We run PET bottle lines at several plants, and we find thin walls only by cutting up samples, often hours after the fault began.
We need an over-conveyor infrared gauge that checks the wall thickness of every bottle, supplied with the driven section of line that it stands over.

1. Quantity: 40 a year. Aim for a works cost of 35,000 euros each.
2. Bottles: empty, upright, in one lane, up to 310 mm tall and 110 mm across, 30,000 an hour.
3. Readings: at least 280 mm of the bottle's height in one pass, at heights no more than 12 mm apart, the lowest within 15 mm of the belt. A change of 0.05 mm in the two walls together must show.
4. One person must be able to set the measuring height over at least 110 mm, with no more than 30 N at the hand. It must not sink when let go.
5. The measuring unit must come off in one piece of under 25 kg.
6. Line: belt 152 mm wide, its top 906 mm above the floor. The new section fills 3,040 mm of the line. Gauge and section together stay within 1.1 m across the line; only the operator station may stand outside.
7. Failed bottles must leave the belt by themselves. We supply air at 6 bar and the bin.
8. Hall: up to 35 °C, damp and dusty. The optics must be sealed, and their windows wiped without opening the seal. Air around the control electronics stays below 55 °C.
9. Supply: one 230 V, 10 A outlet.
10. Safety: an emergency stop at each end of the section, tied into our two-channel stop circuit, with restart only after a reset. Fingers must be kept from where the belt turns round at each end.
11. A free-standing operator station with a touch screen. It must not tip when a fifth of its weight pushes at its top (IEC 61010-1).

**Design reasoning**

**What the bottles ask**

30,000 bottles an hour are 8.3 a second. Touching each other at 110 mm, they need 0.92 m/s. I set the belt at 1.11 m/s, which spaces them 134 mm apart and leaves 24 mm between bodies. A bottle 110 mm wide is then in the beam for only 0.1 s.

**1. Reading every height in a tenth of a second**

One lamp and detector on a vertical slide would have to cover 280 mm in 0.1 s, or 2.8 m/s, and would see each height at one spot only. I use 32 fixed beams, 10 mm apart, which span 310 mm with no moving optics. The price is 32 detectors and 64 lamps.

**2. Telling plastic from dirt**

PET absorbs light at 2,350 nm and passes 1,835 nm. The ratio of the two gives thickness, while dirt and scatter affect both. Lamps side by side, 10 mm apart, would see the same spot 9 ms apart. Instead a dichroic plate at 45 degrees in each emitter body puts both colours on one axis. The bodies are 9.6 mm thick, so they stack at the 10 mm pitch with 0.4 mm between them. Their 8 mm lamp seats leave 0.8 mm of wall on each side.

**3. Holding lamps and detectors in line**

An arm on each side with its own height setting would need aiming again after every change. I join both arms by a bridge into one portal with 430 mm between the arms. Two dowels and four M6 screws locate each joint.

- Arms and bridge are milled from 6061 bar. At 40 a year a casting would need a pattern and still most of this machining, so the cost aim favours bar.
- 2 mm O-rings in grooves 1.5 mm deep seal covers and joints. Desiccant sits in both arms.
- Each bezel has three screws in blind holes. It comes off for wiping while the window stays bonded in place.

**4. Raising 20 kg from one side**

Two linked screws would keep the portal level, but need a shaft or belt across the line. I use one Tr16 x 4 screw in the near column.

- The head weighs about 196 N and hangs about 315 mm from the near carriage. Its shoes are 275 mm apart: 196 x 315 / 275 = 225 N on each pair. I allow 240 N.
- With 0.24 allowed for shoe friction, the nut's load is 196 + 2 x 240 x 0.24, or about 310 N. With its handle 50 mm from the axis, the crank needs 310 x 7 x (0.09 + 0.15) / 50 = 10 N, plus what the nut's tilt adds, since the head rests on its tongue 46 mm beside the screw's axis. On the 40 mm nut that is 310 x 46 / 40 = 357 N at each end, and 2 x 357 x 0.15 x 7 / 50 = 15 N more at the crank: 25 N in all. At 30 mm it would be 42 N, which is too much. The leads to the cabinet's roof stand about 20 mm clear of the handle's path.
- Thread friction of 0.15 exceeds the lead's slope of 0.09, so the screw holds itself.
- The upper near shoes hook behind the column's slot lips and stop the head from tipping inward.
- The far carriage only steadies the head. Its hanger has 11 mm holes for M6 screws, so it floats 2.5 mm each way until these are tightened, last of all.
- Four M8 clamp screws hold the setting. At 4 kN each and 0.15 friction they hold 2.4 kN.

**5. Keeping the chain's shaking out of the optics**

A portal bolted to the conveyor would be cheaper, but would shake with it. The columns stand on two welded tables of 65 x 65 x 3 tube with 10 mm tops. Two 940 mm bars tie them together under the belt. The conveyor has its own legs and its sides pass 58 mm from each table. Only electric leads join the two.

**6. Driving the section**

- A 25-tooth sprocket carries the chain at 76 mm radius. At 140 rpm that gives 1.11 m/s.
- Running takes an estimated 3 N m, and 4 N m while starting. The 370 W worm gearmotor gives 21 N m, or 276 N of pull.
- It rides on the 25 mm shaft, held against turning by an arm with a rubber bush 120 mm away. Its 31 N m peak puts 258 N on the bush. The motor hangs 50 mm inside the shaft; 50 mm outside, it would reach 19 mm past the drive end.
- The chain runs on HDPE strips and returns over two angles with plastic strips and curved end shoes.
- Sheet guards cover both sprockets and are open toward the conveyor, where the chain passes. With the return open underneath, a hand could reach in there. At the idler, a sill on the guard rises to 5 mm under the chain. At the drive, the chain's 15 mm of slack hangs about 47 mm deep, so a pan 379 mm long lies 96 mm under the taut chain, from the guard to the return shoes, and ends in the same 5 mm gap. Behind such a slot ISO 13857 asks for 10 mm; the shafts are at least 75 mm away.

**7. Following a failed bottle**

A photoelectric trigger looks down on the necks. The air nozzles are 523 mm after the beams, about 0.47 s at full speed. Timing alone would miss when the belt changes speed, so an encoder on the drive shaft counts travel: 478 mm a turn over 1,000 pulses, or 0.48 mm each. Two 4 mm bore copper tubes blow at 70 and 100 mm above the belt, and are bent by hand to aim.

**8. Electronics within the width**

A cabinet beside the table would break the 1.1 m limit, so it hangs under the near table. A fan would draw in dust. The closed box has 0.98 m² of wall, and at 5.5 W/m²K an estimated 75 W warms it by 14 K. In the head a 2 A fuse at 5 V allows 10 W, or about 3 K over its 0.6 m²; the monitor's 40 W on 0.7 m² gives about 10 K.

A conduit carries 5 V to the head and a separate lead carries data; both have slack for the full travel. The computer, supplies, inverter and safety relay are bought and clip onto rails.

**9. A station that stands free**

The base is a 600 mm square plate, 10 mm thick, and the station is 1,444.5 mm high. It tips at 300 / 1,444.5 = 0.208 of its weight. Were the panel computer's 7.85 kg all at the screen, 55 mm off centre, the weight of the 55 kg station would shift by 8 mm, and it would tip at 292 / 1,444.5 = 0.202. A 500 mm base would tip at 0.173 and fail. Holes allow floor anchors where a site wants them.

**Making 40 a year**

- Frames, posts: sawn steel tube, welded and powder coated.
- Columns: bought 6063 profile, sawn and tapped; the near one also has a slot milled for the tongue.
- Arms, bridge, carriages, emitter bodies: milled 6061.
- Sleeves, barrels: turned 6061.
- Cabinet, guards, return pan, conveyor sides: laser-cut steel, bent where needed.
- Shoes and wear strips: milled acetal or HDPE.
- Bought: gearmotor, chain, sprockets, bearings, screw and nut, lenses, windows and control units.

None of the made pieces needs a mould or a casting pattern.

**Assembly and service**

1. Build the tables and tie them together; stand the conveyor between them.
2. Bolt on the columns with their tops open.
3. On a bench, aim and bond the optics, close the head and add both carriages.
4. Lower the head into the column slots until it rests on the nut's tongue. Fit caps, bearing and handwheel.
5. Set the height, tighten the clamps, then the far hanger's screws.
6. Add stack light, cabinet, trigger, rejector and station, then calibrate on thick and thin samples.

To remove the head, take off the stack light, the bearing and the column caps, slacken the clamps, free the leads and the screw that keeps the tongue in its notch, and lift.

**Check against the brief**

1. Cost: not costed. Bar stock, bought profile and the absence of moulds serve it, but prices of the bought units and hours for the made pieces must be added up against the 35,000 euros before release.
2. Bottles and rate: met. At the lowest setting 351 mm is clear above the belt; 30,000 an hour leaves 24 mm gaps. Bottles over 265 mm need the trigger slid up by hand.
3. Coverage: met, 310 mm at 10 mm pitch, from 9 mm above the belt at the lowest setting. The 0.05 mm change: to be tested.
4. Height: travel met, 125 mm, self-locking. Force at the hand: met by estimate, 25 N against 30 with the crank 50 mm from the axis; a trial under load must confirm it. With the clamps slack the head leans slightly.
5. Head: about 20 kg by estimate; to be weighed.
6. Line: belt met, 152 mm wide with its top at 906 mm; width met, about 960 mm over feet and cabinet. Length met, 3,040 mm over the guards; the gearmotor stays 40 mm inside the drive end.
7. Rejection: to be tested with the lightest and widest bottles.
8. Window wiping: met. Sealing: to be tested. Cabinet: 49 °C by estimate, head 38 °C and monitor 45 °C, to be tested.
9. Supply: met, 700 W, or about 5 A at a power factor of 0.6.
10. Stops and reset: met, though each end has its stop on one side only. Both stations lie in series with your stop circuit on the safety relay's two channels, which close again only on a station's reset button. Still to be asked of you is whether people also work on the opposite sides, which would then need stations too. Fingers: met, with guards round both ends, and pan and sill closing the return to 5 mm at least 75 mm from the shafts, where 10 mm would do.
11. Tipping: met, at 0.202 to 0.208 against 0.2. The margin is thin, so nothing may be added that makes it taller or shifts its weight off centre.

design.py (build123d, millimetres) builds the pieces and their assembly, and ends with product, the parts list, where each made piece names the folder of its shop programs. Its other words: bodies: what moves as one, the first standing still; joins: how the copies of a body hold; joints: a tree, each at 0 in the pose drawn; after: joints that move first; holds_by: the pair that keeps a setting, or hand, or load; loose: taken away before the rest moves; stops: copies that meet at the end of a range; couples: gears, screws, belts and cables; cables: drawn only; order: each copy with the way it comes from, and how far; show: about six seconds of the product at work; yearly: how many are made in a year; spec: the ratings, loads, sizes and flows of such a product; drives: what moves each axis; unit: two parts of one bought reducer or screw. Part 1 of 5:

FILE: design.py
"""Over-conveyor infrared wall thickness gauge for PET bottles, with a section of the line that it stands on."""

import math
from functools import cache

from build123d import *


UP, DOWN = (0, 0, 1), (0, 0, -1)
RIGHT, LEFT = (1, 0, 0), (-1, 0, 0)
BACK, FRONT = (0, 1, 0), (0, -1, 0)
SIDES = (1, -1)  # the near side of the belt, with the emitters, and the far side, with the detectors

# ISO metric screws
PITCH = {3: 0.5, 4: 0.7, 5: 0.8, 6: 1, 8: 1.25, 10: 1.5, 16: 2}
CLEAR = {3: 3.4, 4: 4.5, 5: 5.5, 6: 6.6, 8: 9, 10: 11}
CAP_HEAD = {3: 5.5, 4: 7, 5: 8.5, 6: 10, 8: 13, 10: 16}
BUTTON_HEAD = {3: 5.7, 4: 7.6, 5: 9.5, 6: 10.5, 8: 14}
SUNK_HEAD = 2.24  # ISO 10642 head, in diameters
HEX_KEY = {3: 2, 4: 2.5, 5: 3, 6: 4, 8: 5, 10: 8}
SPANNER = {5: 8, 6: 10, 8: 13, 10: 16, 12: 18, 16: 24, 25: 30}
NUT_H = {5: 4.7, 6: 5.2, 8: 6.8, 10: 8.4, 16: 14.8}
BOLT_HEAD_H = {8: 5.3, 10: 6.4}
STANDOFF_D = {3: 4.2, 5: 7.1}
CLINCH = {4: (5.4, 7.9), 5: (6.4, 8.7)}  # shank, body
FINE_PORT = 10  # M10 x 1
LUG_T, TOOTHED_WASHER = 2, (5.3, 10, 0.6)  # each earth lead has a point of its own, masked from the coat and locked by a DIN 6798 washer
DOWEL_TIGHT, DOWEL_FREE = -0.02, 0.04  # of a reamed hole over its m6 dowel
EDGE_BREAK = 0.3  # chamfer on the open edges of pieces that are too large to tumble

# Tables
TABLE_Z = 880  # height over the floor
TABLE_W, TABLE_L, TABLE_X = 330, 880, 305
PLATE = 10
TUBE, TUBE_R = 65, 6
TUBE_WALL, VENT_D = 3, 6
FRAME_Z = TABLE_Z - PLATE
LEG_DX, LEG_DY = (TABLE_W - TUBE) / 2, (TABLE_L - TUBE) / 2
LONG_RAIL, SHORT_RAIL = TABLE_L - 2 * TUBE, TABLE_W - 2 * TUBE
APRON_Z, LOW_RAIL_Z, CABINET_RAIL_Z = FRAME_Z - TUBE / 2, 228, (330, 612)
LEG_Z, SOLE_T, SOLE_W = 90, 20, 75  # foot of each leg
FOOT_D, FOOT_H = 80, 115  # levelling foot with an M16 stem, which sets 25 up or down
TIE_Z, TIE_H = 140, 80  # zinc plated bars that join and bond the tables under the conveyor; the legs are bare under them
TIE_PIN, TIE_PIN_UP = (8, 16), 24  # a spring pin beside each bolt takes out its play, so that both tables level as one; the welded legs are drilled through the bolted-on bars
CRUSH_D, CRUSH_L = {8: 14, 10: 16}, TUBE - TUBE_WALL + 1  # sleeves that keep a bolt from crushing a tube
CABLE_HOLE_D, CABLE_HOLE_Y = 60, 170
GROMMET_WALL = 4

# Columns: 76 x 76 profile with two 8 mm T-slots in each face
COLUMN, COLUMN_X, COLUMN_L = 76, 358, 703
SLOT_Y, SLOT_MOUTH = 19, 8.2
SLOT_LIP, SLOT_W, SLOT_SHOULDER, SLOT_DEPTH = 3, 15, 8, 11
CORE = [(34.5, 8.5), (28.5, 8.5), (24.5, 12.5), (15, 12.5)]  # an eighth of the hollow
CORNER_VOID, PORT_D, PORT_TAP = 5.5, 6.8, 22
BASE_W, BASE_L, BASE_T, BASE_BOLT = 84, 196, 15, (22, 72)
CAP_T, GUIDE_CAP_T = 10, 8
COLUMN_Z = TABLE_Z + BASE_T
CAP_Z = COLUMN_Z + COLUMN_L
COLUMN_FACE = COLUMN_X - COLUMN / 2

# Height adjustment, set when the gauge is installed. The near column is the datum: its carriage is screwed flat to the emitter arm, and with the clamps slack bears
# the head alone, which then leans 1.4 mrad: 240 N on the hooks and on the lower shoes, 310 N on the nut, 25 N at the crank. The far carriage only steadies the head;
# it floats 2.5 each way until its hang screws are tightened, last of all. The screw locks itself; the clamps then hold over ten times the head's weight.
DROP, RISE = 35, 90  # from 7 over the tables until the clamps reach the columns' tops; the beams cover 9 to 444 over the belt
LEAD_D, LEAD, JOURNAL_D = 16, 4, 10  # Tr16 x 4
NUT_Z, NUT_L, NUT_W, NUT_BACK, NUT_FRONT = 1190, 40, 24, 12, 22
TONGUE_W, TONGUE_SLOT, TONGUE_SCREW, TONGUE_CLEAR = 12, 13, 10, 0.5
NOTCH_W, NOTCH_LEAD = 12.1, 2  # the near carriage is lowered onto the tongue
BEARING, BEARING_LIP = (8, 22, 7), 18  # 608
KEEPER, KEEPER_Y = (44, 26, 5), 16  # holds the outer ring down
BUSH_D, BUSH_TIGHT, JOURNAL_PLAY = 14, 0.06, 0.1  # pressing closes the bore by 0.04
WHEEL_Z, WHEEL_D, WHEEL_T, HUB_D, HUB_L = 778, 120, 10, 26, 14  # handwheel just below the apron
CRANK_R, CRANK = 50, (16, 40)
LIGHT_LEAD_X, LIGHT_LEAD_HOLE = 19, 8
CARRIAGE_T, CARRIAGE_GAP, CARRIAGE_TOP = 10, 3, 1562
CARRIAGE_BOTTOM, GUIDE_BOTTOM, GUIDE_RELIEF = 1160, 1445, 3  # the far carriage stands clear of the bridge's end
CARRIAGE_SCREWS = [(y, z) for y in (-28, 28) for z in (1240, 1350)]  # into the emitter arm
CARRIAGE_X = COLUMN_FACE - CARRIAGE_GAP
SHOE_Z, SHOE_L, SHOE_W, SHOE_KEY, SHOE_H, SHOE_SCREW = (NUT_Z, 1465), 36, 20, 7.7, 10.7, 10
HOOK_W, HOOK_PLAY = 14, 0.2  # the near carriage's upper shoes reach behind the slots' lips
CLAMP_Z, HANGER_SCREW_Z = 1499, 1548
HANGER_T, HANGER_Z, HANGER_L, HANGER_R = 8, 1480, 132, 3
HANG_X, HANG_Y, HANG_GAP = (212, 261), 22, 6
HANG_HOLE, HANG_WASHER = 11, (6.4, 17, 3)  # DIN 7349; the screws have button heads, which the key of the clamp screws passes over
T_NUT_L, T_NUT_TENON = 16, (7.9, 4.5)
POINTER_Z, POINTER_SCREW = 1500, 6  # scale and pointer behind the near column, above the trigger's highest place
SCALE_W, SCALE_T, TICK = 8, 1.5, 5  # level with its pointer

# Stack light
LIGHT_BASE_D, LIGHT_FLANGE, LIGHT_DOME_D, LIGHT_BOSS_D, LIGHT_BASE_H, LIGHT_SCREW_R = 72, 8, 52, 26, 30, 30
POLE_D, POLE_L, LIGHT_D, SOCKET_H, TIER_H, TIER_RING = 12, 79, 68, 26, 66, 13  # the pole ends in M12 x 1
LIGHT_ROOM = [(23, 0), (23, 12), (POLE_D / 2, 18)]  # room for the screw's nut and the lead

# Head
GAP, ARM, ARM_L, HEAD_Z = 430, 92, 460, 922
HEAD_W = GAP + 2 * ARM
BRIDGE_Z, BRIDGE_H = HEAD_Z + ARM_L, 92
HEAD_FRONT, HEAD_BACK = -42, 46
HEAD_MID = (HEAD_FRONT + HEAD_BACK) / 2
WALL, BACK_WALL, ARM_ROOF, BRIDGE_ROOF, POCKET_R = 10, 8, 12, 18, 12
CORD, GROOVE, SEAL_OUT = 2, (2.8, 1.5), 2.6  # O-rings, squeezed by a quarter; their groove, and its middle outside a room
COVER_T, COVER_EDGE = 3, 3.5  # the covers bear on the metal, with their screws outside the seals
COVER_OUT = HEAD_FRONT - COVER_T
ARM_COVER_SCREWS = [(x, z) for x in (COVER_EDGE, ARM - COVER_EDGE) for z in (8, 119, 240, 341, 452)]  # uneven, so that the cover fits one way up only
BRIDGE_COVER_SCREWS = [(100 * k, z) for k in range(-3, 4) for z in (COVER_EDGE, BRIDGE_H - WALL)]
JOINT_SCREWS = [(ARM / 2 + dx, HEAD_MID + dy) for dx in (-17, 17) for dy in (-26, 26)]
JOINT_DOWELS = [(ARM / 2 + dx, HEAD_MID) for dx in (-30, 30)]
ACCESS, ACCESS_PITCH, ACCESS_PLUG = 12, 1.5, 8  # the arms' screws go in through the bridge's roof, whose holes are then plugged
PASSAGE_D, JOINT_RING = 22, 74  # wire passage, and the middle of the O-ring that takes in passage and screws
CROSS_Z, CROSS_H = 1292, 44
CROSS_WALL, CROSS_END, CROSS_PLAY = 4, 10, 0.3  # it slips in between the arms
CROSS_EAR, CROSS_SCREWS = (13, 6), (11, 33)  # and is screwed to their backs by an ear at each end
ELBOW_AT, ELBOW_OUT, ELBOW_L, ELBOW_R, CONDUIT_D = (-205, 1411), 26, 62, 18, 24
CONDUIT_THREAD = 25  # M25 x 1.5
EARTH_AT, DATA_AT = (-282, 1399), (262, 1408)
EYE_AT, EYE_D, EYE_BORE, EYE_W, EYE_FLAT = (-30, 1444), 52, 28, 22, 24
BRIDGE_TIES = [(x, 1447) for x in (-205, 215, 257)]  # flush studs, with a tie mount for the leads on each

# Optics
CHANNELS, BEAM_PITCH, BEAM_MID, BEAM_Y = 32, 10, 1105, -22
BEAMS = [(k - (CHANNELS - 1) / 2) * BEAM_PITCH for k in range(CHANNELS)]
MARK_D, MARK_DEPTH = 3, 1  # a mark for each beam on the arm's cover
BEZEL_Y, BEZEL_L, BEZEL_T, BEZEL_HOLE = (-40, -3), 344, 2, 7
BEZEL_SCREW_Z = (-165, 0, 165)  # in blind holes: the bezel comes off, and the window is wiped, with the head still sealed
FRAME_SCREW_Y, FRAME_SCREW_Z, FRAME_SCREW_SINK = -8, (-150, -50, 50, 150), (8.5, 2.3)  # sunk under the bezel
SCREW_RING, SCREW_RING_SEAT = (4, 1.5), (7.5, 1.2)  # seals each frame screw, whose thread is blind
FRAME_DOWEL_Y, FRAME_DOWEL_Z = 20, (-120, 120)  # pressed through the wall with sealant
WINDOW, RECESS, LIGHT_SLOT = (14, 324, 2), (15, 340, 2.2), (7, 318)  # silicone fills the gap round the window
FRAME_Y, FRAME_L, FRAME_T = (-41, 30), 322, 12
DETECTOR_FRONT, BARREL_SCREW = -33, (4, 6)  # a set screw from the frame's front edge holds each barrel: its depth under the face, and its length
SEAT_X = WALL + FRAME_T
APERTURE = 5.5
EMITTER_T, EMITTER_L, EMITTER_W, EMITTER_SIDE, EMITTER_R = 9.6, 36, 12, 22, 2.5
EMITTER_FOOT, EMITTER_ENDS = 6, (-18, 35.5)
EMITTER_SCREWS, EMITTER_PINS, PIN_D = (-14.5, 32), (-10, 26), 2.5
SPLITTER_X, SPLITTER, SPLITTER_SLOT = 13, (10, 2, 7.5), (12.6, 2.2, 8.3)  # its coated face is pressed on the slot's milled wall, and the glue lies behind it
TUBE_SEAT, SLEEVE_D, SLEEVE_L, SLEEVE_IN = 8, 7.97, 17, 15  # H7 seats
LENS_D, LENS_T, LENS_SEAT = 6, 2, 6.1
LAMP_FOCUS, DETECTOR_FOCUS, SILICA = 15, 30, 1.44  # focal lengths and refractive index; each can is shifted in its seat, by up to 10 mrad, to aim it on a jig before its glue sets
BARREL_D, BARREL_NOSE, BARREL_L = 9.4, 8, 34
BAFFLES = [(APERTURE, 10), (4.5, 18), (3.5, 28)]  # bore and depth of each step
CAN_ROOM = (6.5, 6)  # for a TO-18 can
TAB_NOTCH, LAMP_TAB, DETECTOR_TAB = (2.2, 1.5), 225, 45  # takes the TO-18 can's index tab, which stands at these angles on the boards

# Boards
BOARD_T, CAN_BOARD_W, CAN_MARGIN = 1.6, 9, 4.5
LED_BOARD_L, LED_LEAD_X = 17, 9
DETECTOR_BOARD_L, DETECTOR_LEAD_X = 24, 16
GROUP = 8  # channels to a driver or sensor board
CARD, CARD_X = (54, 79), 51
CARD_Z = [(k - 1.5) * GROUP * BEAM_PITCH for k in range(CHANNELS // GROUP)]
CARD_HOLES = [(x, y) for x in (-22, 10) for y in (-35, 35)]
CARD_PORTS = [(21, (k - (GROUP - 1) / 2) * BEAM_PITCH) for k in range(GROUP)]
CARD_BUS = [(-6, -33), (-6, 33)]
DRIVER_BUS = [(-6, -30), (-6, 30)]  # side-entry sockets, whose leads run along the boards, clear of the reference LEDs' plugs
CARD_STANDOFF, BOARD_HOLE = 8, 3.2
CARRIER_T, CARRIER_W, CARRIER_TOP, CARRIER_SCREWS = 2, 68, 240, (-140, 0, 140)
DESICCANT, DESICCANT_Z = (44, 40, 14), 215
CONTROL, CONTROL_AT, CONTROL_SPACER = (120, 54), (130, 1425), 10  # on flush clinch studs, which leave the cover tight
CONTROL_HOLES = [(x, y) for x in (-55, 55) for y in (-22, 22)]
CONTROL_PORTS = {"power": (40, -10), "detectors": (40, 14), "emitters": (-40, 14), "data": (-40, -10)}

TRIGGER_BLOCK, TRIGGER_Z = (74, 33, 52), 1298
TRIGGER_PIN, TRIGGER_PIN_Z = (8, 50), 17  # two dowels through arm and block run in one slot, and keep the sensor within 2 of its aim while the screws are slack
TRIGGER_STOP = (20, 6)  # a collar under the block, which keeps the sensor off the necks
TRIGGER_T, TRIGGER_BAR, TRIGGER_TOP, TRIGGER_X = 12, 12, 1232, 0
SENSOR, SENSOR_SCREWS = (32, 14, 52), (-13, -38)

# Rejector
REJECT_X, REJECT_W, REJECT_Y, REJECT_H, REJECT_T = -255, 170, -560, 76, 3
REJECT_ARM_Y, REJECT_FOOT = (-585, -325), 36
REJECT_BOLTS = [(REJECT_X + dx, -350) for dx in (-35, 35)]
REJECT_FOOT_SCREWS = [(dx, 22) for dx in (-65, 65)]
HOSE_HOLE, HOSE_Y = 26, -470
MANIFOLD, MANIFOLD_Z, MANIFOLD_H = 24, 900, 126
MANIFOLD_SCREWS, NOZZLE_Z = (18, 44), (76, 106)
INLET_Z, INLET_D, GALLERY_D, GALLERY_L, NOZZLE_IN = 62, 8.9, 9, 70, 6
NOZZLE_D, NOZZLE_L = 6, 128  # soft tube, bent by hand to aim

CABINET_X, CABINET_D, CABINET_W, CABINET_TOP = 228, 243, 570, 704
CABINET_H, SHEET, BEND_R = 430, 1.5, 2
CABINET_Z = CABINET_TOP - CABINET_H / 2
SIDE_LIP, END_LIP, SKIRT, SKIRT_GAP = 22, 32, 16, 1
LIP_RELIEF = 1  # beside the lips of roof and floor; welded shut with the seams, which run all round
CABINET_SEAL, CABINET_SEAL_SET, COVER_STOP_D = 8, 5, 10  # soft foam, free and squeezed; the screws clamp through spacers
CABINET_SCREWS = [(y, z) for y in (-243, 243) for z in (18 - CABINET_H / 2, CABINET_H / 2 - 18)]
STRAP_W, STRAP_T, STRAP_Y, STRAP_BOLT_Y, STRAP_Z = 90, 3, 300, 321, (300, 668)
CABINET_SPACER = CABINET_X - STRAP_T - (TABLE_X - LEG_DX + TUBE / 2)
GLAND_X, ROOF_GLANDS, REGULATOR_Y = 340, (-92, 84), 244  # the glands stand clear of the crank
ROOF_TIES = [(431, 80 + 98 * k) for k in (-1, 0, 1)]  # flush studs, with a tie mount for the wiring on each
ISOLATOR_AT, ISOLATOR_D, ISOLATOR_L = (345, 545), 40, 40  # in the side that faces away, in the opening between the legs
ROOF_LEADS = {"data": (-2, -4, 8), "light": (5, 0, 3), "trigger": (1, 6, 4), "valve": (-5, 4, 4)}  # place in the second gland, and diameter
FLOOR_GLANDS = (240, 170, 110, 0, -60, -110)  # mains, conveyor, operator station, encoder and the two stop stations
EARTH_STUD_Y, BOND_STUD_Y, COVER_STUD_Z = -170, 50, -120  # inside the floor, under it for the tables, and in the cover
SOCKET_X, SOCKET_Z = 450, (516, 492, 468)
PANEL, PANEL_T, PANEL_STANDOFF = (510, 356), 2, 12  # mounting plate
PANEL_SCREWS = [(y, z) for y in (-235, 235) for z in (-160, 160)]
DIN_L, DIN_Z, DIN_SCREWS = 460, (80, -90), (-200, 0, 200)  # 35 x 7.5 top-hat rails
DEVICES = {  # width, height, depth; rail; places along it
    "Computer": ((220, 130, 80), 0, (100,)),
    "Relay": ((16, 80, 70), 0, (-140, -160)),
    "Safety relay": ((45, 100, 115), 0, (-200,)),
    "Terminal strip": ((90, 50, 45), 0, (-72,)),
    "Breaker": ((36, 85, 72), 1, (-170,)),
    "Mains filter": ((45, 90, 70), 1, (-110,)),
    "Supply 24 V": ((40, 125, 113), 1, (-50,)),
    "Supply 5 V": ((40, 90, 100), 1, (10,)),
    "Earth bar": ((72, 50, 45), 1, (76,)),
    "Inverter": ((72, 128, 125), 1, (170,)),
}

# Operator station
STATION_X, STATION_Y, MONITOR_Z = 780, 315, 1217
MONITOR, MONITOR_OPENING, MONITOR_OPENING_R = (560, 455, 110), (510, 394), 3
DISPLAY, SCREEN, DISPLAY_UP = (530, 412), (384, 298), 10
MONITOR_T = 3  # the housing alone carries the handles' pull to the post
VESA, BACK_LIP, BACK_SCREW_X = 100, 22, 200
HANDLE_D, HANDLE_SPAN, HANDLE_OUT, HANDLE_R = 12, 128, 44, 18
HANDLE_BACKING = (168, 40, 3)
POST, POST_HEAD, POST_SCREWS = (100, 75), (170, 84, 6), [(x, y) for x in (-68, 68) for y in (-22, 22)]
STATION_BASE, STATION_LEAD_HOLE, STATION_LEAD_Z = 600, 20, 60
STATION_ANCHOR = 250  # it stands free against a fifth of its weight at its top, as IEC 61010-1 asks; the holes are for anchors where a site wants them
POST_L = MONITOR_Z - MONITOR[1] / 2 - POST_HEAD[2] - PLATE

# Conveyor: 140 rpm give 1.1 m/s, enough for 30,000 bottles an hour of the widest size
BELT_Z, BELT_W, CONVEYOR_W, CONVEYOR_H, CONVEYOR_Z = 906, 152, 164, 150, 822
SIDE_T = 3
SIDE_FLANGE = 57  # bears the wear strips to 3 from their edges
SHAFT_Y = (-1170, 1670)  # ends of the section
CONVEYOR_Y, CENTRES = sum(SHAFT_Y) / 2, SHAFT_Y[1] - SHAFT_Y[0]
SLAT_T, SLAT_PITCH, KNUCKLE, KNUCKLE_W = 4, 38.1, 8, 42
CHAIN_R = BELT_Z - CONVEYOR_Z
SPROCKET_R, SPROCKET_TEETH = CHAIN_R - SLAT_T - KNUCKLE, 25
FLANGE_L, NOSE_RELIEF = CENTRES - 80, 6  # the strips end a full pitch from each shaft
STRIP_T, STRIP_W, STRIPS, STRIP_GAP, STRIP_LEAD, STRIP_R = 5, 60, 5, 4, 2, 5  # they guide the knuckles, and lead the slats on at each end
STRIP_SCREW, STRIP_GROW, STRIP_SINK = 245, 4, (6.5, 3.2)  # fast at its middle, in slots at its ends; the heads lie 1.5 under the running face
STRIP_L = FLANGE_L / STRIPS - STRIP_GAP
STRIP_Y = [FLANGE_L / STRIPS * (k - (STRIPS - 1) / 2) for k in range(STRIPS)]
STRIP_SCREWS = [y + k * STRIP_SCREW for y in STRIP_Y for k in (-1, 0, 1)]
SUPPORT_Y, TORQUE_Y, SPARE_HOLES_Y = (-622, 1505), -1050, (-450, 815)
RETURN_Y = sum(SUPPORT_Y) / 2
SPACER_Y, SPACER_DZ, SPACER_D, SPACER_TAP = (2 * RETURN_Y - 640, 640), 36, 20, 20
RETURN, RETURN_T, RETURN_L, RETURN_SCREW = 20, 3, 2300, 12  # angles, which hang at the uprights and at both pairs of spacers, and sag 0.2
RETURN_STRIP, RETURN_GROW = 3, 10  # clip-on strips, which lie between the shoes
RETURN_SHOE, RETURN_SHOE_T, RETURN_SHOE_R, RETURN_SHOE_TAIL = 60, 12, 120, 100  # it meets the chain's slack at up to 30 degrees
RETURN_HANGER_W = 28
GUARD_IN, GUARD_OUT, GUARD_LOW, GUARD_TOP, GUARD_LIP = 75, 100, -138, 83, 36  # about a shaft; its lip is a dead plate 5 from the slats
GUARD_SLOT, GUARD_SCREWS = (68, 37), [(0, -54), (0, 54)]  # its cheeks slide over the bearings
SILL = (65, -109, -89)  # closes the return to 5 under the slats: half its width between the return shoes, its shoulders under them, and its top
PAN_Y, PAN_LOW, PAN_TOP = (GUARD_IN + 1, 455), -182, -48  # about the drive shaft; the pan leaves room for the chain's slack
PAN_SCREWS, PAN_SCREW_Z = (170, 425), -59
STOP_Y, STOP_BOX, STOP_FOOT = (1365, -935), (68, 56, 50), (92, 4)  # a stop station at each end: on the near side at the idler, on the far side at the drive
CONVEYOR_EARTH_Y = -300
UPRIGHT_W, UPRIGHT_FLANGE, UPRIGHT_T, UPRIGHT_TOP, UPRIGHT_EASE, UPRIGHT_HOLES = 172, 30, 4, 875, 18, 55
STAND_Z, STAND_X, SADDLE_T, SADDLE_CLAMP_T = 590, ((-367.5, 117.5), (-110, 200)), 8, 6
SADDLE = (CONVEYOR_W + 4 * UPRIGHT_T + 4, UPRIGHT_W)
SADDLE_BOLTS = [(x, y) for x in (-40, 40) for y in (-39, 39)]
SHAFT_D, SHAFT_HALF, SHAFT_MOTOR, SHAFT_ENCODER = 25, 122, 240, 162
KEY, KEY_DEPTH, MOTOR_X = (8, 7, 36), 4, -180  # DIN 6885 keys
FLANGE_BOLT, FLANGE_T = 49.5, 13  # UCFL205 in its plastic housing, for M10
GEARBOX_W, WORM_OFFSET, GEARBOX_BOLT = 88, 50, 30  # size 50 worm gear, with four M8 on an 85 circle
TORQUE_ARM_T, TORQUE_ARM_R = 6, 52
TORQUE_BUSH, TORQUE_BUSH_TIGHT = (25, 16), 0.06  # the gearmotor rides on its shaft, and only this rubber bush holds it against turning
ENCODER_X, ENCODER_D, ENCODER_L, ENCODER_HUB, ENCODER_COLLAR, TETHER, TETHER_T = 121, 64, 40, 36, 8, 85, 1  # 0.48 of the belt's travel to a pulse
BOTTLE_D, BOTTLE_H = 74, 230
BOTTLES_Y = (-925, -727, -550, -368, -195, -18, 170, 365, 560, 763, 983, 1180)
TRAVEL = 220  # of the bottles while all stay on this section


# Features

def at(origin, z=UP, x=None):
    return Location(Plane(origin, x_dir=x, z_dir=z))


def block(xs, ys, zs, mode=Mode.ADD):
    with Locations((min(xs), min(ys), min(zs))):
        Box(*(abs(b - a) for a, b in (xs, ys, zs)), align=Align.MIN, mode=mode)


def boss(origin, way, d, length):
    with Locations(at(origin, way)):
        Cylinder(d / 2, length, align=(Align.CENTER, Align.CENTER, Align.MIN))


def holes(mouths, way, d, depth):
    """way points out of the face."""
    with Locations(*[at(p, way) for p in mouths]):
        Cylinder(d / 2, depth, align=(Align.CENTER, Align.CENTER, Align.MAX), mode=Mode.SUBTRACT)


def blind_threads(mouths, way, d, depth):
    """The drilled hole runs two pitches past the thread."""
    holes(mouths, way, d, depth)
    holes(mouths, way, round(d - PITCH[d], 1), depth + 2 * PITCH[d])


def countersunk(mouths, way, d, depth):
    holes(mouths, way, CLEAR[d], depth)
    with Locations(*[at(p, way) for p in mouths]):
        Cone(d / 2, SUNK_HEAD * d / 2, (SUNK_HEAD - 1) * d / 2, align=(Align.CENTER, Align.CENTER, Align.MAX), mode=Mode.SUBTRACT)


def lead_in(mouths, way, d, size=0.4):
    with Locations(*[at(p, way) for p in mouths]):
        Cone(d / 2, d / 2 + size, size, align=(Align.CENTER, Align.CENTER, Align.MAX), mode=Mode.SUBTRACT)


def pocket(centre, way, x, w, h, r, depth):
    with BuildSketch(Plane(centre, x_dir=x, z_dir=way), mode=Mode.PRIVATE) as s:
        SlotOverall(w, h) if 2 * r == h else RectangleRounded(w, h, r)
    extrude(s.sketch, depth, dir=-Vector(way), mode=Mode.SUBTRACT)


def groove(centre, way, x, w, h, r):
    """An O-ring's groove, about a rounded rectangle or a circle."""
    with BuildSketch(Plane(centre, x_dir=x, z_dir=way), mode=Mode.PRIVATE) as s:
        for grow, mode in ((GROOVE[0], Mode.ADD), (-GROOVE[0], Mode.SUBTRACT)):
            Circle(r + grow / 2, mode=mode) if 2 * r == w else RectangleRounded(w + grow, h + grow, r + grow / 2, mode=mode)
    extrude(s.sketch, GROOVE[1], dir=-Vector(way), mode=Mode.SUBTRACT)


def plate(w, h, t, r, centre=(0, 0)):
    with BuildSketch(mode=Mode.PRIVATE) as s:
        with Locations(centre):
            RectangleRounded(w, h, r)
    extrude(s.sketch, t)


def on(points, z):
    return [(x, y, z) for x, y in points]


def square(dx, dy, x=0, y=0):
    return [(x + i * dx, y + j * dy) for i in (-1, 1) for j in (-1, 1)]


def turned(profile):
    """A body of revolution about z through (radius, z) corners."""
    with BuildSketch(Plane.XZ, mode=Mode.PRIVATE) as s:
        with BuildLine():
            Polyline(profile, close=True)
        make_face()
    revolve(s.sketch, Axis.Z)


def hexagon(flats, z0, z1, mode=Mode.ADD):
    with BuildSketch(Plane.XY.offset(z0), mode=Mode.PRIVATE) as s:
        RegularPolygon(flats / 2, 6, major_radius=False)
    extrude(s.sketch, z1 - z0, mode=mode)


def box_tube(w, h, length):
    with BuildSketch(mode=Mode.PRIVATE) as s:
        RectangleRounded(w, h, TUBE_R)
        RectangleRounded(w - 2 * TUBE_WALL, h - 2 * TUBE_WALL, TUBE_R - TUBE_WALL, mode=Mode.SUBTRACT)
    extrude(s.sketch, length)


def bent(plane, corners, t, r, length):
    """Sheet folded at right angles. corners follow its outside, turning left; it reaches length / 2 to each side of the plane."""
    outer = [Vector(c) for c in corners]
    normals = [Vector(0, 0, t).cross((b - a).normalized()) for a, b in zip(outer, outer[1:])]
    inner = [outer[0] + normals[0], *(c + m + n for c, m, n in zip(outer[1:], normals, normals[1:])), outer[-1] + normals[-1]]
    with BuildSketch(plane, mode=Mode.PRIVATE) as s:
        Polygon(outer + inner[::-1], align=None)
        for side, radius in ((outer, r + t), (inner, r)):
            fillet([s.vertices().sort_by_distance(c)[0] for c in side[1:-1]], radius)
    extrude(s.sketch, length / 2, both=True)


def tray(w, h, depth, t=SHEET):
    """A face on z = 0 with four sides folded up, relieved at the corners."""
    corner = 2 * (t + BEND_R + 0.5)
    bent(Plane.XZ, [(-w / 2, depth), (-w / 2, 0), (w / 2, 0), (w / 2, depth)], t, BEND_R, h - corner)
    bent(Plane.YZ, [(-h / 2, depth), (-h / 2, 0), (h / 2, 0), (h / 2, depth)], t, BEND_R, w - corner)


# Tables

@cache
def make_leg():
    with BuildPart() as p:
        box_tube(TUBE, TUBE, FRAME_Z - PLATE - LEG_Z)
        holes([(0, TUBE / 2, TIE_Z - LEG_Z)], BACK, CLEAR[10], TUBE_WALL)
        holes([(0, TUBE / 2, TIE_Z + TIE_PIN_UP - LEG_Z)], BACK, TIE_PIN[0], TUBE_WALL)
        holes([(0, -TUBE / 2, TIE_Z - LEG_Z)], FRONT, CRUSH_D[10] + 0.5, TUBE_WALL)
    return p.part


def rail(length):
    box_tube(TUBE, TUBE, length)
    holes([(0, -TUBE / 2, length / 2)], FRONT, VENT_D, TUBE_WALL)


@cache
def make_long_rail():
    with BuildPart() as p:
        rail(LONG_RAIL)
    return p.part


@cache
def make_short_rail():
    with BuildPart() as p:
        rail(SHORT_RAIL)
    return p.part


@cache
def make_cabinet_rail():
    with BuildPart() as p:
        box_tube(TUBE, TUBE, LONG_RAIL)
        for way, d in ((LEFT, CLEAR[8]), (RIGHT, CRUSH_D[8] + 0.5)):
            holes([(way[0] * TUBE / 2, 0, LONG_RAIL / 2 + s * STRAP_BOLT_Y) for s in SIDES], way, d, TUBE_WALL)
    return p.part


@cache
def make_leg_cap():
    with BuildPart() as p:
        plate(TUBE, TUBE, PLATE, TUBE_R)
        holes([(0, 0, PLATE)], UP, 8, PLATE)
    return p.part


@cache
def make_sole_plate():
    with BuildPart() as p:
        plate(SOLE_W, SOLE_W, SOLE_T, TUBE_R)
        holes([(0, 0, SOLE_T)], UP, 16, SOLE_T)
    return p.part


TIE_X = [s * TABLE_X + k * LEG_DX for s in SIDES for k in SIDES]


@cache
def make_tie_bar():
    with BuildPart() as p:
        plate(2 * TABLE_X + TABLE_W, TIE_H, PLATE, TUBE_R)
        holes([(x, 0, PLATE) for x in TIE_X], UP, CLEAR[10], PLATE)
        holes([(x, TIE_PIN_UP, PLATE) for x in TIE_X], UP, TIE_PIN[0], PLATE)
        holes([(s * TABLE_X, 0, PLATE) for s in SIDES], UP, 5, PLATE)  # for an earth screw
    return p.part


def table_top():
    x = COLUMN_X - TABLE_X
    plate(TABLE_W, TABLE_L, PLATE, TUBE_R)
    countersunk(on(square(LEG_DX, LEG_DY), PLATE), UP, 8, PLATE)
    holes([(x, s * CABLE_HOLE_Y, PLATE) for s in SIDES], UP, CABLE_HOLE_D, PLATE)
    holes(on(square(*BASE_BOLT, x), PLATE), UP, 10, PLATE)


@cache
def make_near_top():
    with BuildPart() as p:
        table_top()
        holes([(COLUMN_X - TABLE_X, 0, PLATE)], UP, JOURNAL_D + 2, PLATE)  # passes the height screw and keeps its bush in
        holes([(COLUMN_X - TABLE_X + LIGHT_LEAD_X, 0, PLATE)], UP, CLEAR[10], PLATE)  # for the light's lead
    return p.part


@cache
def make_far_top():
    with BuildPart() as p:
        table_top()
        holes([(-x - TABLE_X, -y, PLATE) for x, y in REJECT_BOLTS], UP, 8, PLATE)
    return p.part


# Columns and height adjustment

@cache
def column_section():
    face, mouth, wide = COLUMN / 2, SLOT_MOUTH / 2, SLOT_W / 2
    slot = [(face, mouth), (face - SLOT_LIP, mouth), (face - SLOT_LIP, wide), (face - SLOT_SHOULDER, wide), (face - SLOT_DEPTH, wide - SLOT_DEPTH + SLOT_SHOULDER)]
    quarter = CORE + [(y, x) for x, y in reversed(CORE)]
    with BuildSketch(mode=Mode.PRIVATE) as s:
        RectangleRounded(COLUMN, COLUMN, SLOT_LIP)
        with PolarLocations(0, 4):
            for y in (-SLOT_Y, SLOT_Y):
                Polygon([(u, y + v) for u, v in slot] + [(u, y - v) for u, v in reversed(slot)], align=None, mode=Mode.SUBTRACT)
        Polygon([Vector(c).rotate(Axis.Z, 90 * k) for k in range(4) for c in quarter], align=None, mode=Mode.SUBTRACT)
        with Locations(square(SLOT_Y, SLOT_Y)):
            Circle(PORT_D / 2, mode=Mode.SUBTRACT)
        with Locations(square(*[face - SLOT_LIP - CORNER_VOID / 2] * 2)):
            RectangleRounded(CORNER_VOID, CORNER_VOID, 1, mode=Mode.SUBTRACT)
    return s.sketch


def column():
    extrude(column_section(), COLUMN_L)
    holes(on(square(SLOT_Y, SLOT_Y), 0), DOWN, 8, PORT_TAP)
    holes(on(square(SLOT_Y, SLOT_Y), COLUMN_L), UP, 8, PORT_TAP)


@cache
def make_guide_column():
    with BuildPart() as p:
        column()
    return p.part


TONGUE_WAY = (NUT_Z - COLUMN_Z + (RISE - DROP) / 2, NUT_L + RISE + DROP)  # middle and length of the slot, whose ends are the stops


@cache
def make_drive_column():
    with BuildPart() as p:
        column()
        pocket((-COLUMN / 2, 0, TONGUE_WAY[0]), LEFT, UP, TONGUE_WAY[1], TONGUE_SLOT, TONGUE_SLOT / 2, COLUMN / 2 - CORE[0][0])
    return p.part


@cache
def make_column_foot():
    with BuildPart() as p:
        plate(BASE_W, BASE_L, BASE_T, 4)
        holes(on(square(*BASE_BOLT), BASE_T), UP, CLEAR[10], BASE_T)
        countersunk(on(square(SLOT_Y, SLOT_Y), 0), DOWN, 8, BASE_T)
        holes([(0, 0, BASE_T)], UP, BUSH_D, BASE_T)
        lead_in([(0, 0, 0)], DOWN, BUSH_D)
        holes([(LIGHT_LEAD_X, 0, BASE_T)], UP, LIGHT_LEAD_HOLE, BASE_T)
    return p.part


LIGHT_SCREWS = [(LIGHT_SCREW_R, 0), (0, LIGHT_SCREW_R), (-LIGHT_SCREW_R, 0), (0, -LIGHT_SCREW_R)]


@cache
def make_drive_cap():
    with BuildPart() as p:
        plate(COLUMN, COLUMN, CAP_T, 1.5)
        countersunk(on(square(SLOT_Y, SLOT_Y), CAP_T), UP, 8, CAP_T)
        holes([(0, 0, CAP_T)], UP, BEARING[1], BEARING[2])
        holes([(0, 0, CAP_T)], UP, BEARING_LIP, CAP_T)
        lead_in([(0, 0, CAP_T)], UP, BEARING[1], 0.3)
        holes(on(LIGHT_SCREWS + [(0, s * KEEPER_Y) for s in SIDES], CAP_T), UP, 4, CAP_T)
        holes([(LIGHT_LEAD_X, 0, CAP_T)], UP, LIGHT_LEAD_HOLE, CAP_T)
    return p.part


@cache
def make_bearing_keeper():
    with BuildPart() as p:
        with BuildSketch():
            SlotOverall(*KEEPER[:2], rotation=90)
        extrude(amount=KEEPER[2])
        holes([(0, 0, KEEPER[2])], UP, BEARING_LIP, KEEPER[2])
        holes([(0, s * KEEPER_Y, KEEPER[2]) for s in SIDES], UP, CLEAR[4], KEEPER[2])
    return p.part


@cache
def make_guide_cap():
    with BuildPart() as p:
        plate(COLUMN, COLUMN, GUIDE_CAP_T, SLOT_LIP)
        countersunk(on(square(SLOT_Y, SLOT_Y), GUIDE_CAP_T), UP, 8, GUIDE_CAP_T)
    return p.part


@cache
def make_bush():
    r, bore = (BUSH_D + BUSH_TIGHT) / 2, JOURNAL_D / 2
    with BuildPart() as p:
        turned([(bore, 0), (r, 0), (r, BASE_T - 0.5), (r - 0.5, BASE_T), (bore, BASE_T)])
        lead_in([(0, 0, BASE_T)], UP, JOURNAL_D)
    return p.part


@cache
def make_handwheel():
    r, hub, top = WHEEL_D / 2, HUB_D / 2, WHEEL_T + HUB_L
    with BuildPart() as p:
        turned([(0, 0), (r - 1, 0), (r, 1), (r, WHEEL_T - 1), (r - 1, WHEEL_T), (hub, WHEEL_T), (hub, top - 1), (hub - 1, top), (0, top)])
        holes([(0, 0, top)], UP, JOURNAL_D, top)
        lead_in([(0, 0, top)], UP, JOURNAL_D)
        holes([(-hub, 0, WHEEL_T + HUB_L / 2)], LEFT, 5, hub)
        holes([(-CRANK_R, 0, 0)], DOWN, 6, WHEEL_T)
    return p.part


def shoe_screws(rows):
    return [(z - NUT_Z + k * SHOE_SCREW, s * SLOT_Y) for z in rows for s in SIDES for k in SIDES]


def carriage(bottom):
    """x runs up from the nut; z = 0 faces the column."""
    plate(CARRIAGE_TOP - bottom, COLUMN, CARRIAGE_T, 2, ((CARRIAGE_TOP + bottom) / 2 - NUT_Z, 0))
    holes([(CLAMP_Z - NUT_Z, s * SLOT_Y, CARRIAGE_T) for s in SIDES], UP, CLEAR[8], CARRIAGE_T)
    holes([(HANGER_SCREW_Z - NUT_Z, s * SLOT_Y, CARRIAGE_T) for s in SIDES], UP, 8, CARRIAGE_T)


@cache
def make_carriage():
    end, half = CARRIAGE_BOTTOM - NUT_Z, NOTCH_W / 2
    with BuildPart() as p:
        carriage(CARRIAGE_BOTTOM)
        with BuildSketch():
            with Locations((end, 0)):
                SlotOverall(NUT_L - 2 * end, NOTCH_W)
            Polygon((end, -half - NOTCH_LEAD), (end + 2 * NOTCH_LEAD, -half), (end + 2 * NOTCH_LEAD, half), (end, half + NOTCH_LEAD), align=None)
        extrude(amount=CARRIAGE_T, mode=Mode.SUBTRACT)
        countersunk(on(shoe_screws(SHOE_Z), CARRIAGE_T), UP, 4, CARRIAGE_T)
        countersunk([(z - NUT_Z, y, 0) for y, z in CARRIAGE_SCREWS], DOWN, 4, CARRIAGE_T)
        holes([(0, COLUMN / 2, CARRIAGE_T / 2)], BACK, CLEAR[4], COLUMN / 2)  # the screw that keeps the tongue in its notch
        blind_threads([(POINTER_Z - NUT_Z + s * POINTER_SCREW, COLUMN / 2, CARRIAGE_T / 2) for s in SIDES], BACK, 3, 8)
    return p.part


@cache
def make_guide_carriage():
    thin = CARRIAGE_T - GUIDE_RELIEF
    with BuildPart() as p:
        carriage(GUIDE_BOTTOM)
        block((GUIDE_BOTTOM - NUT_Z, HANGER_Z - NUT_Z + GUIDE_RELIEF), (-COLUMN / 2, COLUMN / 2), (thin, CARRIAGE_T), Mode.SUBTRACT)
        countersunk(on(shoe_screws(SHOE_Z[1:]), thin), UP, 4, thin)
    return p.part


def shoe(width, flange):
    block((-SHOE_L / 2, SHOE_L / 2), (-width / 2, width / 2), (0, flange))
    block((-SHOE_L / 2, SHOE_L / 2), (-SHOE_KEY / 2, SHOE_KEY / 2), (0, SHOE_H))
    holes([(s * SHOE_SCREW, 0, SHOE_H) for s in SIDES], UP, 4, SHOE_H)


@cache
def make_shoe():
    with BuildPart() as p:
        shoe(SHOE_W, CARRIAGE_GAP)
    return p.part


HOOK_NECK = CARRIAGE_GAP + SLOT_LIP + HOOK_PLAY


@cache
def make_hook_shoe():
    with BuildPart() as p:
        shoe(HOOK_W, SHOE_H - HOOK_NECK)
    return p.part


@cache
def make_clamp_pad():
    with BuildPart() as p:
        plate(T_NUT_L + 8, 2 * SLOT_Y + SHOE_W, CARRIAGE_GAP, 2)
        for s in SIDES:  # windows that key the T-nuts
            block((-T_NUT_L / 2 - 0.2, T_NUT_L / 2 + 0.2), (s * SLOT_Y - SLOT_MOUTH / 2 - 0.1, s * SLOT_Y + SLOT_MOUTH / 2 + 0.1), (0, CARRIAGE_GAP), Mode.SUBTRACT)
    return p.part


TONGUE_X = CARRIAGE_X - CARRIAGE_T + TONGUE_CLEAR  # its face, which the emitter arm passes
TONGUE_H = COLUMN_X - NUT_FRONT - TONGUE_X


@cache
def make_tongue():
    with BuildPart() as p:
        with BuildSketch():
            SlotOverall(NUT_L, TONGUE_W)
        extrude(amount=TONGUE_H)
        countersunk([(s * TONGUE_SCREW, 0, TONGUE_H) for s in SIDES], UP, 4, TONGUE_H)
        holes([(0, TONGUE_W / 2, TONGUE_H + TONGUE_CLEAR - CARRIAGE_T / 2)], BACK, 4, TONGUE_W)
    return p.part


HANGER_X, HANGER_H = CARRIAGE_X - CARRIAGE_T, CARRIAGE_TOP - HANGER_Z


@cache
def make_hanger():
    """An angle with its heel on the y axis."""
    with BuildPart() as p:
        with BuildSketch(Plane.XZ) as s:
            Polygon((0, 0), (0, HANGER_H), (-HANGER_T, HANGER_H), (-HANGER_T, HANGER_T), (-HANGER_L, HANGER_T), (-HANGER_L, 0), align=None)
            fillet(s.vertices().sort_by_distance((-HANGER_T, HANGER_T, 0))[0], HANGER_R)
        extrude(amount=COLUMN / 2, both=True)
        holes([(-HANGER_T, s * SLOT_Y, z - HANGER_Z) for s in SIDES for z in (CLAMP_Z, HANGER_SCREW_Z)], LEFT, CLEAR[8], HANGER_T)
        holes([(x - HANGER_X, s * HANG_Y, HANGER_T) for s in SIDES for x in HANG_X], UP, HANG_HOLE, HANGER_T)
    return p.part


TICKS = [(z, 6 if z % (2 * TICK) == 0 else 3.5) for z in range(-DROP, RISE + 1, TICK)]  # place and length


@cache
def make_scale():
    with BuildPart() as p:
        plate(DROP + RISE + 10, SCALE_W, SCALE_T, 1, ((RISE - DROP) / 2, 0))
        with BuildSketch(Plane.XY.offset(SCALE_T)):
            for z, length in TICKS:
                with Locations((z, (length - SCALE_W) / 2 + 0.5)):
                    Rectangle(0.2, length)
        extrude(amount=-0.3, mode=Mode.SUBTRACT)
    return p.part


@cache
def make_pointer():
    with BuildPart() as p:
        with BuildSketch():
            Polygon((-11, -4.5), (11, -4.5), (11, 4.5), (2.5, 4.5), (0.5, 10), (-0.5, 10), (-2.5, 4.5), (-11, 4.5), align=None)
        extrude(amount=SHEET)
        holes([(s * POINTER_SCREW, 0, SHEET) for s in SIDES], UP, CLEAR[3], SHEET)
    return p.part


LIGHT_BASE_OUTSIDE = [(LIGHT_BASE_D / 2, 0), (LIGHT_BASE_D / 2, LIGHT_FLANGE - 1), (LIGHT_BASE_D / 2 - 1, LIGHT_FLANGE), (LIGHT_DOME_D / 2, LIGHT_FLANGE), (LIGHT_DOME_D / 2, 14),
                      (LIGHT_BOSS_D / 2, 20), (LIGHT_BOSS_D / 2, LIGHT_BASE_H - 1), (LIGHT_BOSS_D / 2 - 1, LIGHT_BASE_H)]


@cache
def make_light_base():
    with BuildPart() as p:
        turned(LIGHT_BASE_OUTSIDE + [(POLE_D / 2, LIGHT_BASE_H)] + LIGHT_ROOM[::-1])
        holes(on(LIGHT_SCREWS, LIGHT_FLANGE), UP, CLEAR[4], LIGHT_FLANGE)
    return p.part


# Head

HEAD_D = HEAD_BACK - HEAD_FRONT
ARM_ROOM = (ARM - 2 * WALL, ARM_L - WALL - ARM_ROOF)
ARM_ROOM_Z = WALL + ARM_ROOM[1] / 2
BRIDGE_ROOM = (HEAD_W - 2 * WALL, BRIDGE_H - WALL - BRIDGE_ROOF)
BRIDGE_ROOM_Z = WALL + BRIDGE_ROOM[1] / 2
OPTICS_Z = BEAM_MID - HEAD_Z
ARM_SEAL, BRIDGE_SEAL = ((w + 2 * SEAL_OUT, h + 2 * SEAL_OUT, POCKET_R + SEAL_OUT) for w, h in (ARM_ROOM, BRIDGE_ROOM))
JOINT_SEAL = (JOINT_RING, JOINT_RING, JOINT_RING / 2)


def arm():
    """x = 0 is the face toward the belt, z = 0 the lower end."""
    block((0, ARM), (HEAD_FRONT, HEAD_BACK), (0, ARM_L))
    pocket((ARM / 2, HEAD_FRONT, ARM_ROOM_Z), FRONT, RIGHT, *ARM_ROOM, POCKET_R, HEAD_D - BACK_WALL)
    groove((ARM / 2, HEAD_FRONT, ARM_ROOM_Z), FRONT, RIGHT, *ARM_SEAL)
    blind_threads([(x, HEAD_FRONT, z) for x, z in ARM_COVER_SCREWS], FRONT, 3, 6.5)
    pocket((0, BEAM_Y, OPTICS_Z), LEFT, UP, RECESS[1], RECESS[0], RECESS[0] / 2, RECESS[2])
    pocket((0, BEAM_Y, OPTICS_Z), LEFT, UP, LIGHT_SLOT[1], LIGHT_SLOT[0], LIGHT_SLOT[0] / 2, WALL)
    holes([(0, FRAME_SCREW_Y, OPTICS_Z + z) for z in FRAME_SCREW_Z], LEFT, CLEAR[4], WALL)
    holes([(0, FRAME_SCREW_Y, OPTICS_Z + z) for z in FRAME_SCREW_Z], LEFT, *FRAME_SCREW_SINK)
    blind_threads([(0, FRAME_SCREW_Y, OPTICS_Z + z) for z in BEZEL_SCREW_Z], LEFT, 3, 7)
    holes([(0, FRAME_DOWEL_Y, OPTICS_Z + z) for z in FRAME_DOWEL_Z], LEFT, 4 + DOWEL_TIGHT, WALL)
    blind_threads([(WALL / 2, HEAD_BACK, CROSS_Z + z - HEAD_Z) for z in CROSS_SCREWS], BACK, 4, 12)
    holes(on(JOINT_SCREWS, ARM_L), UP, 6, ARM_ROOF)
    holes(on(JOINT_DOWELS, ARM_L), UP, 6 + DOWEL_TIGHT, 8)
    lead_in(on(JOINT_DOWELS, ARM_L), UP, 6 + DOWEL_TIGHT)
    holes([(ARM / 2, HEAD_MID, ARM_L)], UP, PASSAGE_D, ARM_ROOF)
    groove((ARM / 2, HEAD_MID, ARM_L), UP, RIGHT, *JOINT_SEAL)


@cache
def make_emitter_arm():
    with BuildPart() as p:
        arm()
        blind_threads([(ARM, y, z - HEAD_Z) for y, z in CARRIAGE_SCREWS], RIGHT, 4, 7.1)
    return p.part


@cache
def make_detector_arm():
    with BuildPart() as p:
        arm()
        mirror(about=Plane.YZ, mode=Mode.REPLACE)
    return p.part


def over_arms(points):
    return [(s * (GAP / 2 + x), y) for s in SIDES for x, y in points]


@cache
def make_bridge():
    with BuildPart() as p:
        block((-HEAD_W / 2, HEAD_W / 2), (HEAD_FRONT, HEAD_BACK), (0, BRIDGE_H))
        pocket((0, HEAD_FRONT, BRIDGE_ROOM_Z), FRONT, RIGHT, *BRIDGE_ROOM, POCKET_R, HEAD_D - BACK_WALL)
        groove((0, HEAD_FRONT, BRIDGE_ROOM_Z), FRONT, RIGHT, *BRIDGE_SEAL)
        blind_threads([(x, HEAD_FRONT, z) for x, z in BRIDGE_COVER_SCREWS], FRONT, 3, 6.5)
        holes(on(over_arms(JOINT_SCREWS), 0), DOWN, CLEAR[6], WALL)
        holes(on(over_arms(JOINT_SCREWS), BRIDGE_H), UP, ACCESS, BRIDGE_ROOF)
        holes(on(over_arms(JOINT_DOWELS), 0), DOWN, 6 + DOWEL_FREE, 7)
        lead_in(on(over_arms(JOINT_DOWELS), 0), DOWN, 6 + DOWEL_FREE)
        holes(on(over_arms([(ARM / 2, HEAD_MID)]), 0), DOWN, PASSAGE_D, WALL)
        blind_threads([(s * x, k * HANG_Y, BRIDGE_H) for s in SIDES for k in SIDES for x in HANG_X], UP, 6, 13)
    return p.part


CROSS_ROOM = (GAP - 2 * CROSS_END, HEAD_D - 2 * CROSS_WALL, 10, CROSS_H - CROSS_WALL)  # open underneath


@cache
def make_cross_member():
    half, back = GAP / 2, HEAD_D / 2
    with BuildPart() as p:
        block((CROSS_PLAY - half, half - CROSS_PLAY), (-back, back), (0, CROSS_H))
        block((-half - CROSS_EAR[0], half + CROSS_EAR[0]), (back, back + CROSS_EAR[1]), (0, CROSS_H))
        pocket((0, 0, 0), DOWN, RIGHT, *CROSS_ROOM)
        holes([(s * (half + WALL / 2), back + CROSS_EAR[1], z) for s in SIDES for z in CROSS_SCREWS], BACK, CLEAR[4], CROSS_EAR[1])
    return p.part


@cache
def make_arm_cover():
    with BuildPart() as p:
        plate(ARM, ARM_L, COVER_T, 1, (ARM / 2, ARM_L / 2))
        holes(on(ARM_COVER_SCREWS, COVER_T), UP, CLEAR[3], COVER_T)
        holes([(ARM / 2, OPTICS_Z + z, COVER_T) for z in BEAMS], UP, MARK_D, MARK_DEPTH)
    return p.part


CONTROL_POSTS = [(CONTROL_AT[0] + x, CONTROL_AT[1] + z) for x, z in CONTROL_HOLES]


@cache
def make_bridge_cover():
    with BuildPart() as p:
        plate(HEAD_W, BRIDGE_H, COVER_T, 1, (0, BRIDGE_H / 2))
        holes(on(BRIDGE_COVER_SCREWS, COVER_T), UP, CLEAR[3], COVER_T)
        for points, d in (([ELBOW_AT], CONDUIT_THREAD + 0.5), ([EARTH_AT], 5), ([DATA_AT], 12.5), ([EYE_AT], CLEAR[4]), (CONTROL_POSTS + BRIDGE_TIES, 3)):
            holes([(x, z - BRIDGE_Z, COVER_T) for x, z in points], UP, d, COVER_T)
    return p.part

@cache
def make_conduit_eye():
    r, bore = EYE_D / 2, EYE_BORE / 2
    with BuildPart() as p:
        turned([(bore, 0), (r - 2, 0), (r, 2), (r, EYE_W - 2), (r - 2, EYE_W), (bore, EYE_W)])
        block((EYE_FLAT, r), (-r, r), (0, EYE_W), Mode.SUBTRACT)
        holes([(EYE_FLAT, 0, EYE_W / 2)], RIGHT, 4, EYE_FLAT)
    return p.part


@cache
def make_bezel():
    """x runs along the row of beams."""
    with BuildPart() as p:
        plate(BEZEL_L, BEZEL_Y[1] - BEZEL_Y[0], BEZEL_T, 3, (0, sum(BEZEL_Y) / 2))
        holes([(z, BEAM_Y, BEZEL_T) for z in BEAMS], UP, BEZEL_HOLE, BEZEL_T)
        holes([(z, FRAME_SCREW_Y, BEZEL_T) for z in BEZEL_SCREW_Z], UP, CLEAR[3], BEZEL_T)
    return p.part


def optics_frame(aperture, front):
    """x runs along the row of beams; z = 0 lies on the arm's wall."""
    plate(FRAME_L, FRAME_Y[1] - front, FRAME_T, 1, (0, (FRAME_Y[1] + front) / 2))
    holes([(z, BEAM_Y, FRAME_T) for z in BEAMS], UP, aperture, FRAME_T)
    holes([(z, FRAME_SCREW_Y, 0) for z in FRAME_SCREW_Z], DOWN, *SCREW_RING_SEAT)
    blind_threads([(z, FRAME_SCREW_Y, 0) for z in FRAME_SCREW_Z], DOWN, 4, 9.4)
    holes([(z, FRAME_DOWEL_Y, FRAME_T) for z in FRAME_DOWEL_Z], UP, 4 + DOWEL_FREE, FRAME_T)
    lead_in([(z, FRAME_DOWEL_Y, 0) for z in FRAME_DOWEL_Z], DOWN, 4 + DOWEL_FREE)
    blind_threads([(z, FRAME_Y[1], FRAME_T / 2) for z in CARRIER_SCREWS], BACK, 3, 8)


@cache
def make_emitter_frame():
    with BuildPart() as p:
        optics_frame(APERTURE, FRAME_Y[0])
        holes([(z, BEAM_Y + y, FRAME_T) for z in BEAMS for y in EMITTER_SCREWS], UP, 3, FRAME_T)
        holes([(z, BEAM_Y + y, FRAME_T) for z in BEAMS for y in EMITTER_PINS], UP, PIN_D + DOWEL_TIGHT, FRAME_T)
    return p.part


@cache
def make_detector_frame():
    with BuildPart() as p:
        optics_frame(TUBE_SEAT, DETECTOR_FRONT)
        holes([(z, DETECTOR_FRONT, FRAME_T - BARREL_SCREW[0]) for z in BEAMS], FRONT, 3, BEAM_Y - DETECTOR_FRONT)
    return p.part


@cache
def make_emitter_body():
    """The beam leaves along -x. The absorption LED shines through the splitter; the reference LED, from +y, is turned by it."""
    half, top, side = EMITTER_W / 2, EMITTER_T / 2, SPLITTER_X + EMITTER_W / 2
    inside = [(EMITTER_FOOT, -half), (side, half)]
    with BuildPart() as p:
        with BuildSketch() as s:
            Polygon((0, EMITTER_ENDS[0]), (EMITTER_FOOT, EMITTER_ENDS[0]), inside[0], (EMITTER_L, -half), (EMITTER_L, half), inside[1],
                    (side, EMITTER_SIDE), (EMITTER_FOOT, EMITTER_SIDE), (EMITTER_FOOT, EMITTER_ENDS[1]), (0, EMITTER_ENDS[1]), align=None)
            fillet([s.vertices().sort_by_distance(c)[0] for c in inside + [(EMITTER_FOOT, EMITTER_SIDE)]], EMITTER_R)
        extrude(amount=top, both=True)
        holes([(EMITTER_L, 0, 0)], RIGHT, APERTURE, EMITTER_L)
        holes([(EMITTER_L, 0, 0)], RIGHT, TUBE_SEAT, SLEEVE_IN)
        holes([(SPLITTER_X, EMITTER_SIDE, 0)], BACK, APERTURE, EMITTER_SIDE - 0.5)
        holes([(SPLITTER_X, EMITTER_SIDE, 0)], BACK, TUBE_SEAT, SLEEVE_IN)
        pocket((SPLITTER_X, 0, top), UP, (1, 1, 0), *SPLITTER_SLOT[:2], SPLITTER_SLOT[1] / 2, SPLITTER_SLOT[2])
        holes([(0, y, 0) for y in EMITTER_SCREWS], LEFT, CLEAR[3], EMITTER_FOOT)
        holes([(0, y, 0) for y in EMITTER_PINS], LEFT, PIN_D + DOWEL_FREE, EMITTER_FOOT)
    return p.part


TAB_POCKET = ((TUBE_SEAT / 2, 0, 0), DOWN, RIGHT, LENS_SEAT, TAB_NOTCH[0], TAB_NOTCH[0] / 2, TAB_NOTCH[1])


@cache
def make_sleeve():
    """The lens sits at the top and the LED's flange at the bottom; the bore is reamed and polished."""
    r = SLEEVE_D / 2
    with BuildPart() as p:
        turned([(0, 0), (r, 0), (r, SLEEVE_L - 0.3), (r - 0.3, SLEEVE_L), (0, SLEEVE_L)])
        holes([(0, 0, SLEEVE_L)], UP, APERTURE, SLEEVE_L)
        holes([(0, 0, SLEEVE_L)], UP, LENS_SEAT, LENS_T)
        holes([(0, 0, 0)], DOWN, LENS_SEAT, LENS_T)
        pocket(*TAB_POCKET)
    return p.part


BARREL_OUTSIDE = [(BARREL_D / 2, 0), (BARREL_D / 2, BARREL_L - BARREL_NOSE), (SLEEVE_D / 2, BARREL_L - BARREL_NOSE), (SLEEVE_D / 2, BARREL_L - 0.3), (SLEEVE_D / 2 - 0.3, BARREL_L)]


@cache
def make_barrel():
    with BuildPart() as p:
        turned([(0, 0), *BARREL_OUTSIDE, (0, BARREL_L)])
        for d, depth in [(LENS_SEAT, LENS_T), *BAFFLES]:
            holes([(0, 0, BARREL_L)], UP, d, depth)
        holes([(0, 0, 0)], DOWN, *CAN_ROOM)
        pocket(*TAB_POCKET)
    return p.part


CARRIER_POSTS = [(CARD_X + x, z + y) for z in CARD_Z for x, y in CARD_HOLES] + [(CARD_X, DESICCANT_Z)]


@cache
def make_carrier():
    with BuildPart() as p:
        plate(CARRIER_W, CARRIER_TOP + FRAME_L / 2, CARRIER_T, 3, (WALL + CARRIER_W / 2, (CARRIER_TOP - FRAME_L / 2) / 2))
        holes([(WALL + FRAME_T / 2, z, CARRIER_T) for z in CARRIER_SCREWS], UP, CLEAR[3], CARRIER_T)
        holes(on(CARRIER_POSTS, CARRIER_T), UP, STANDOFF_D[3], CARRIER_T)
    return p.part


@cache
def make_led_board():
    with BuildPart() as p:
        plate(LED_BOARD_L, CAN_BOARD_W, BOARD_T, 1, (LED_BOARD_L / 2 - CAN_MARGIN, 0))
    return p.part


@cache
def make_detector_board():
    with BuildPart() as p:
        plate(DETECTOR_BOARD_L, CAN_BOARD_W, BOARD_T, 1, (DETECTOR_BOARD_L / 2 - CAN_MARGIN, 0))
    return p.part


def card(size, mounts):
    plate(*size, BOARD_T, 2)
    holes(on(mounts, BOARD_T), UP, BOARD_HOLE, BOARD_T)


@cache
def make_driver_board():
    with BuildPart() as p:
        card(CARD, CARD_HOLES)
    return p.part


@cache
def make_sensor_board():
    with BuildPart() as p:
        card(CARD, CARD_HOLES)
    return p.part


@cache
def make_control_board():
    with BuildPart() as p:
        card(CONTROL, CONTROL_HOLES)
    return p.part


# Trigger and rejector

@cache
def make_trigger_block():
    with BuildPart() as p:
        plate(TRIGGER_BLOCK[0], TRIGGER_BLOCK[2], TRIGGER_BLOCK[1], 2)
        holes([(s * SLOT_Y, 0, TRIGGER_BLOCK[1]) for s in SIDES], UP, CLEAR[8], TRIGGER_BLOCK[1])
        holes([(-SLOT_Y, s * TRIGGER_PIN_Z, TRIGGER_BLOCK[1]) for s in SIDES], UP, TRIGGER_PIN[0] + DOWEL_TIGHT, TRIGGER_BLOCK[1])
        lead_in([(-SLOT_Y, s * TRIGGER_PIN_Z, TRIGGER_BLOCK[1]) for s in SIDES], UP, TRIGGER_PIN[0] + DOWEL_TIGHT)
    return p.part
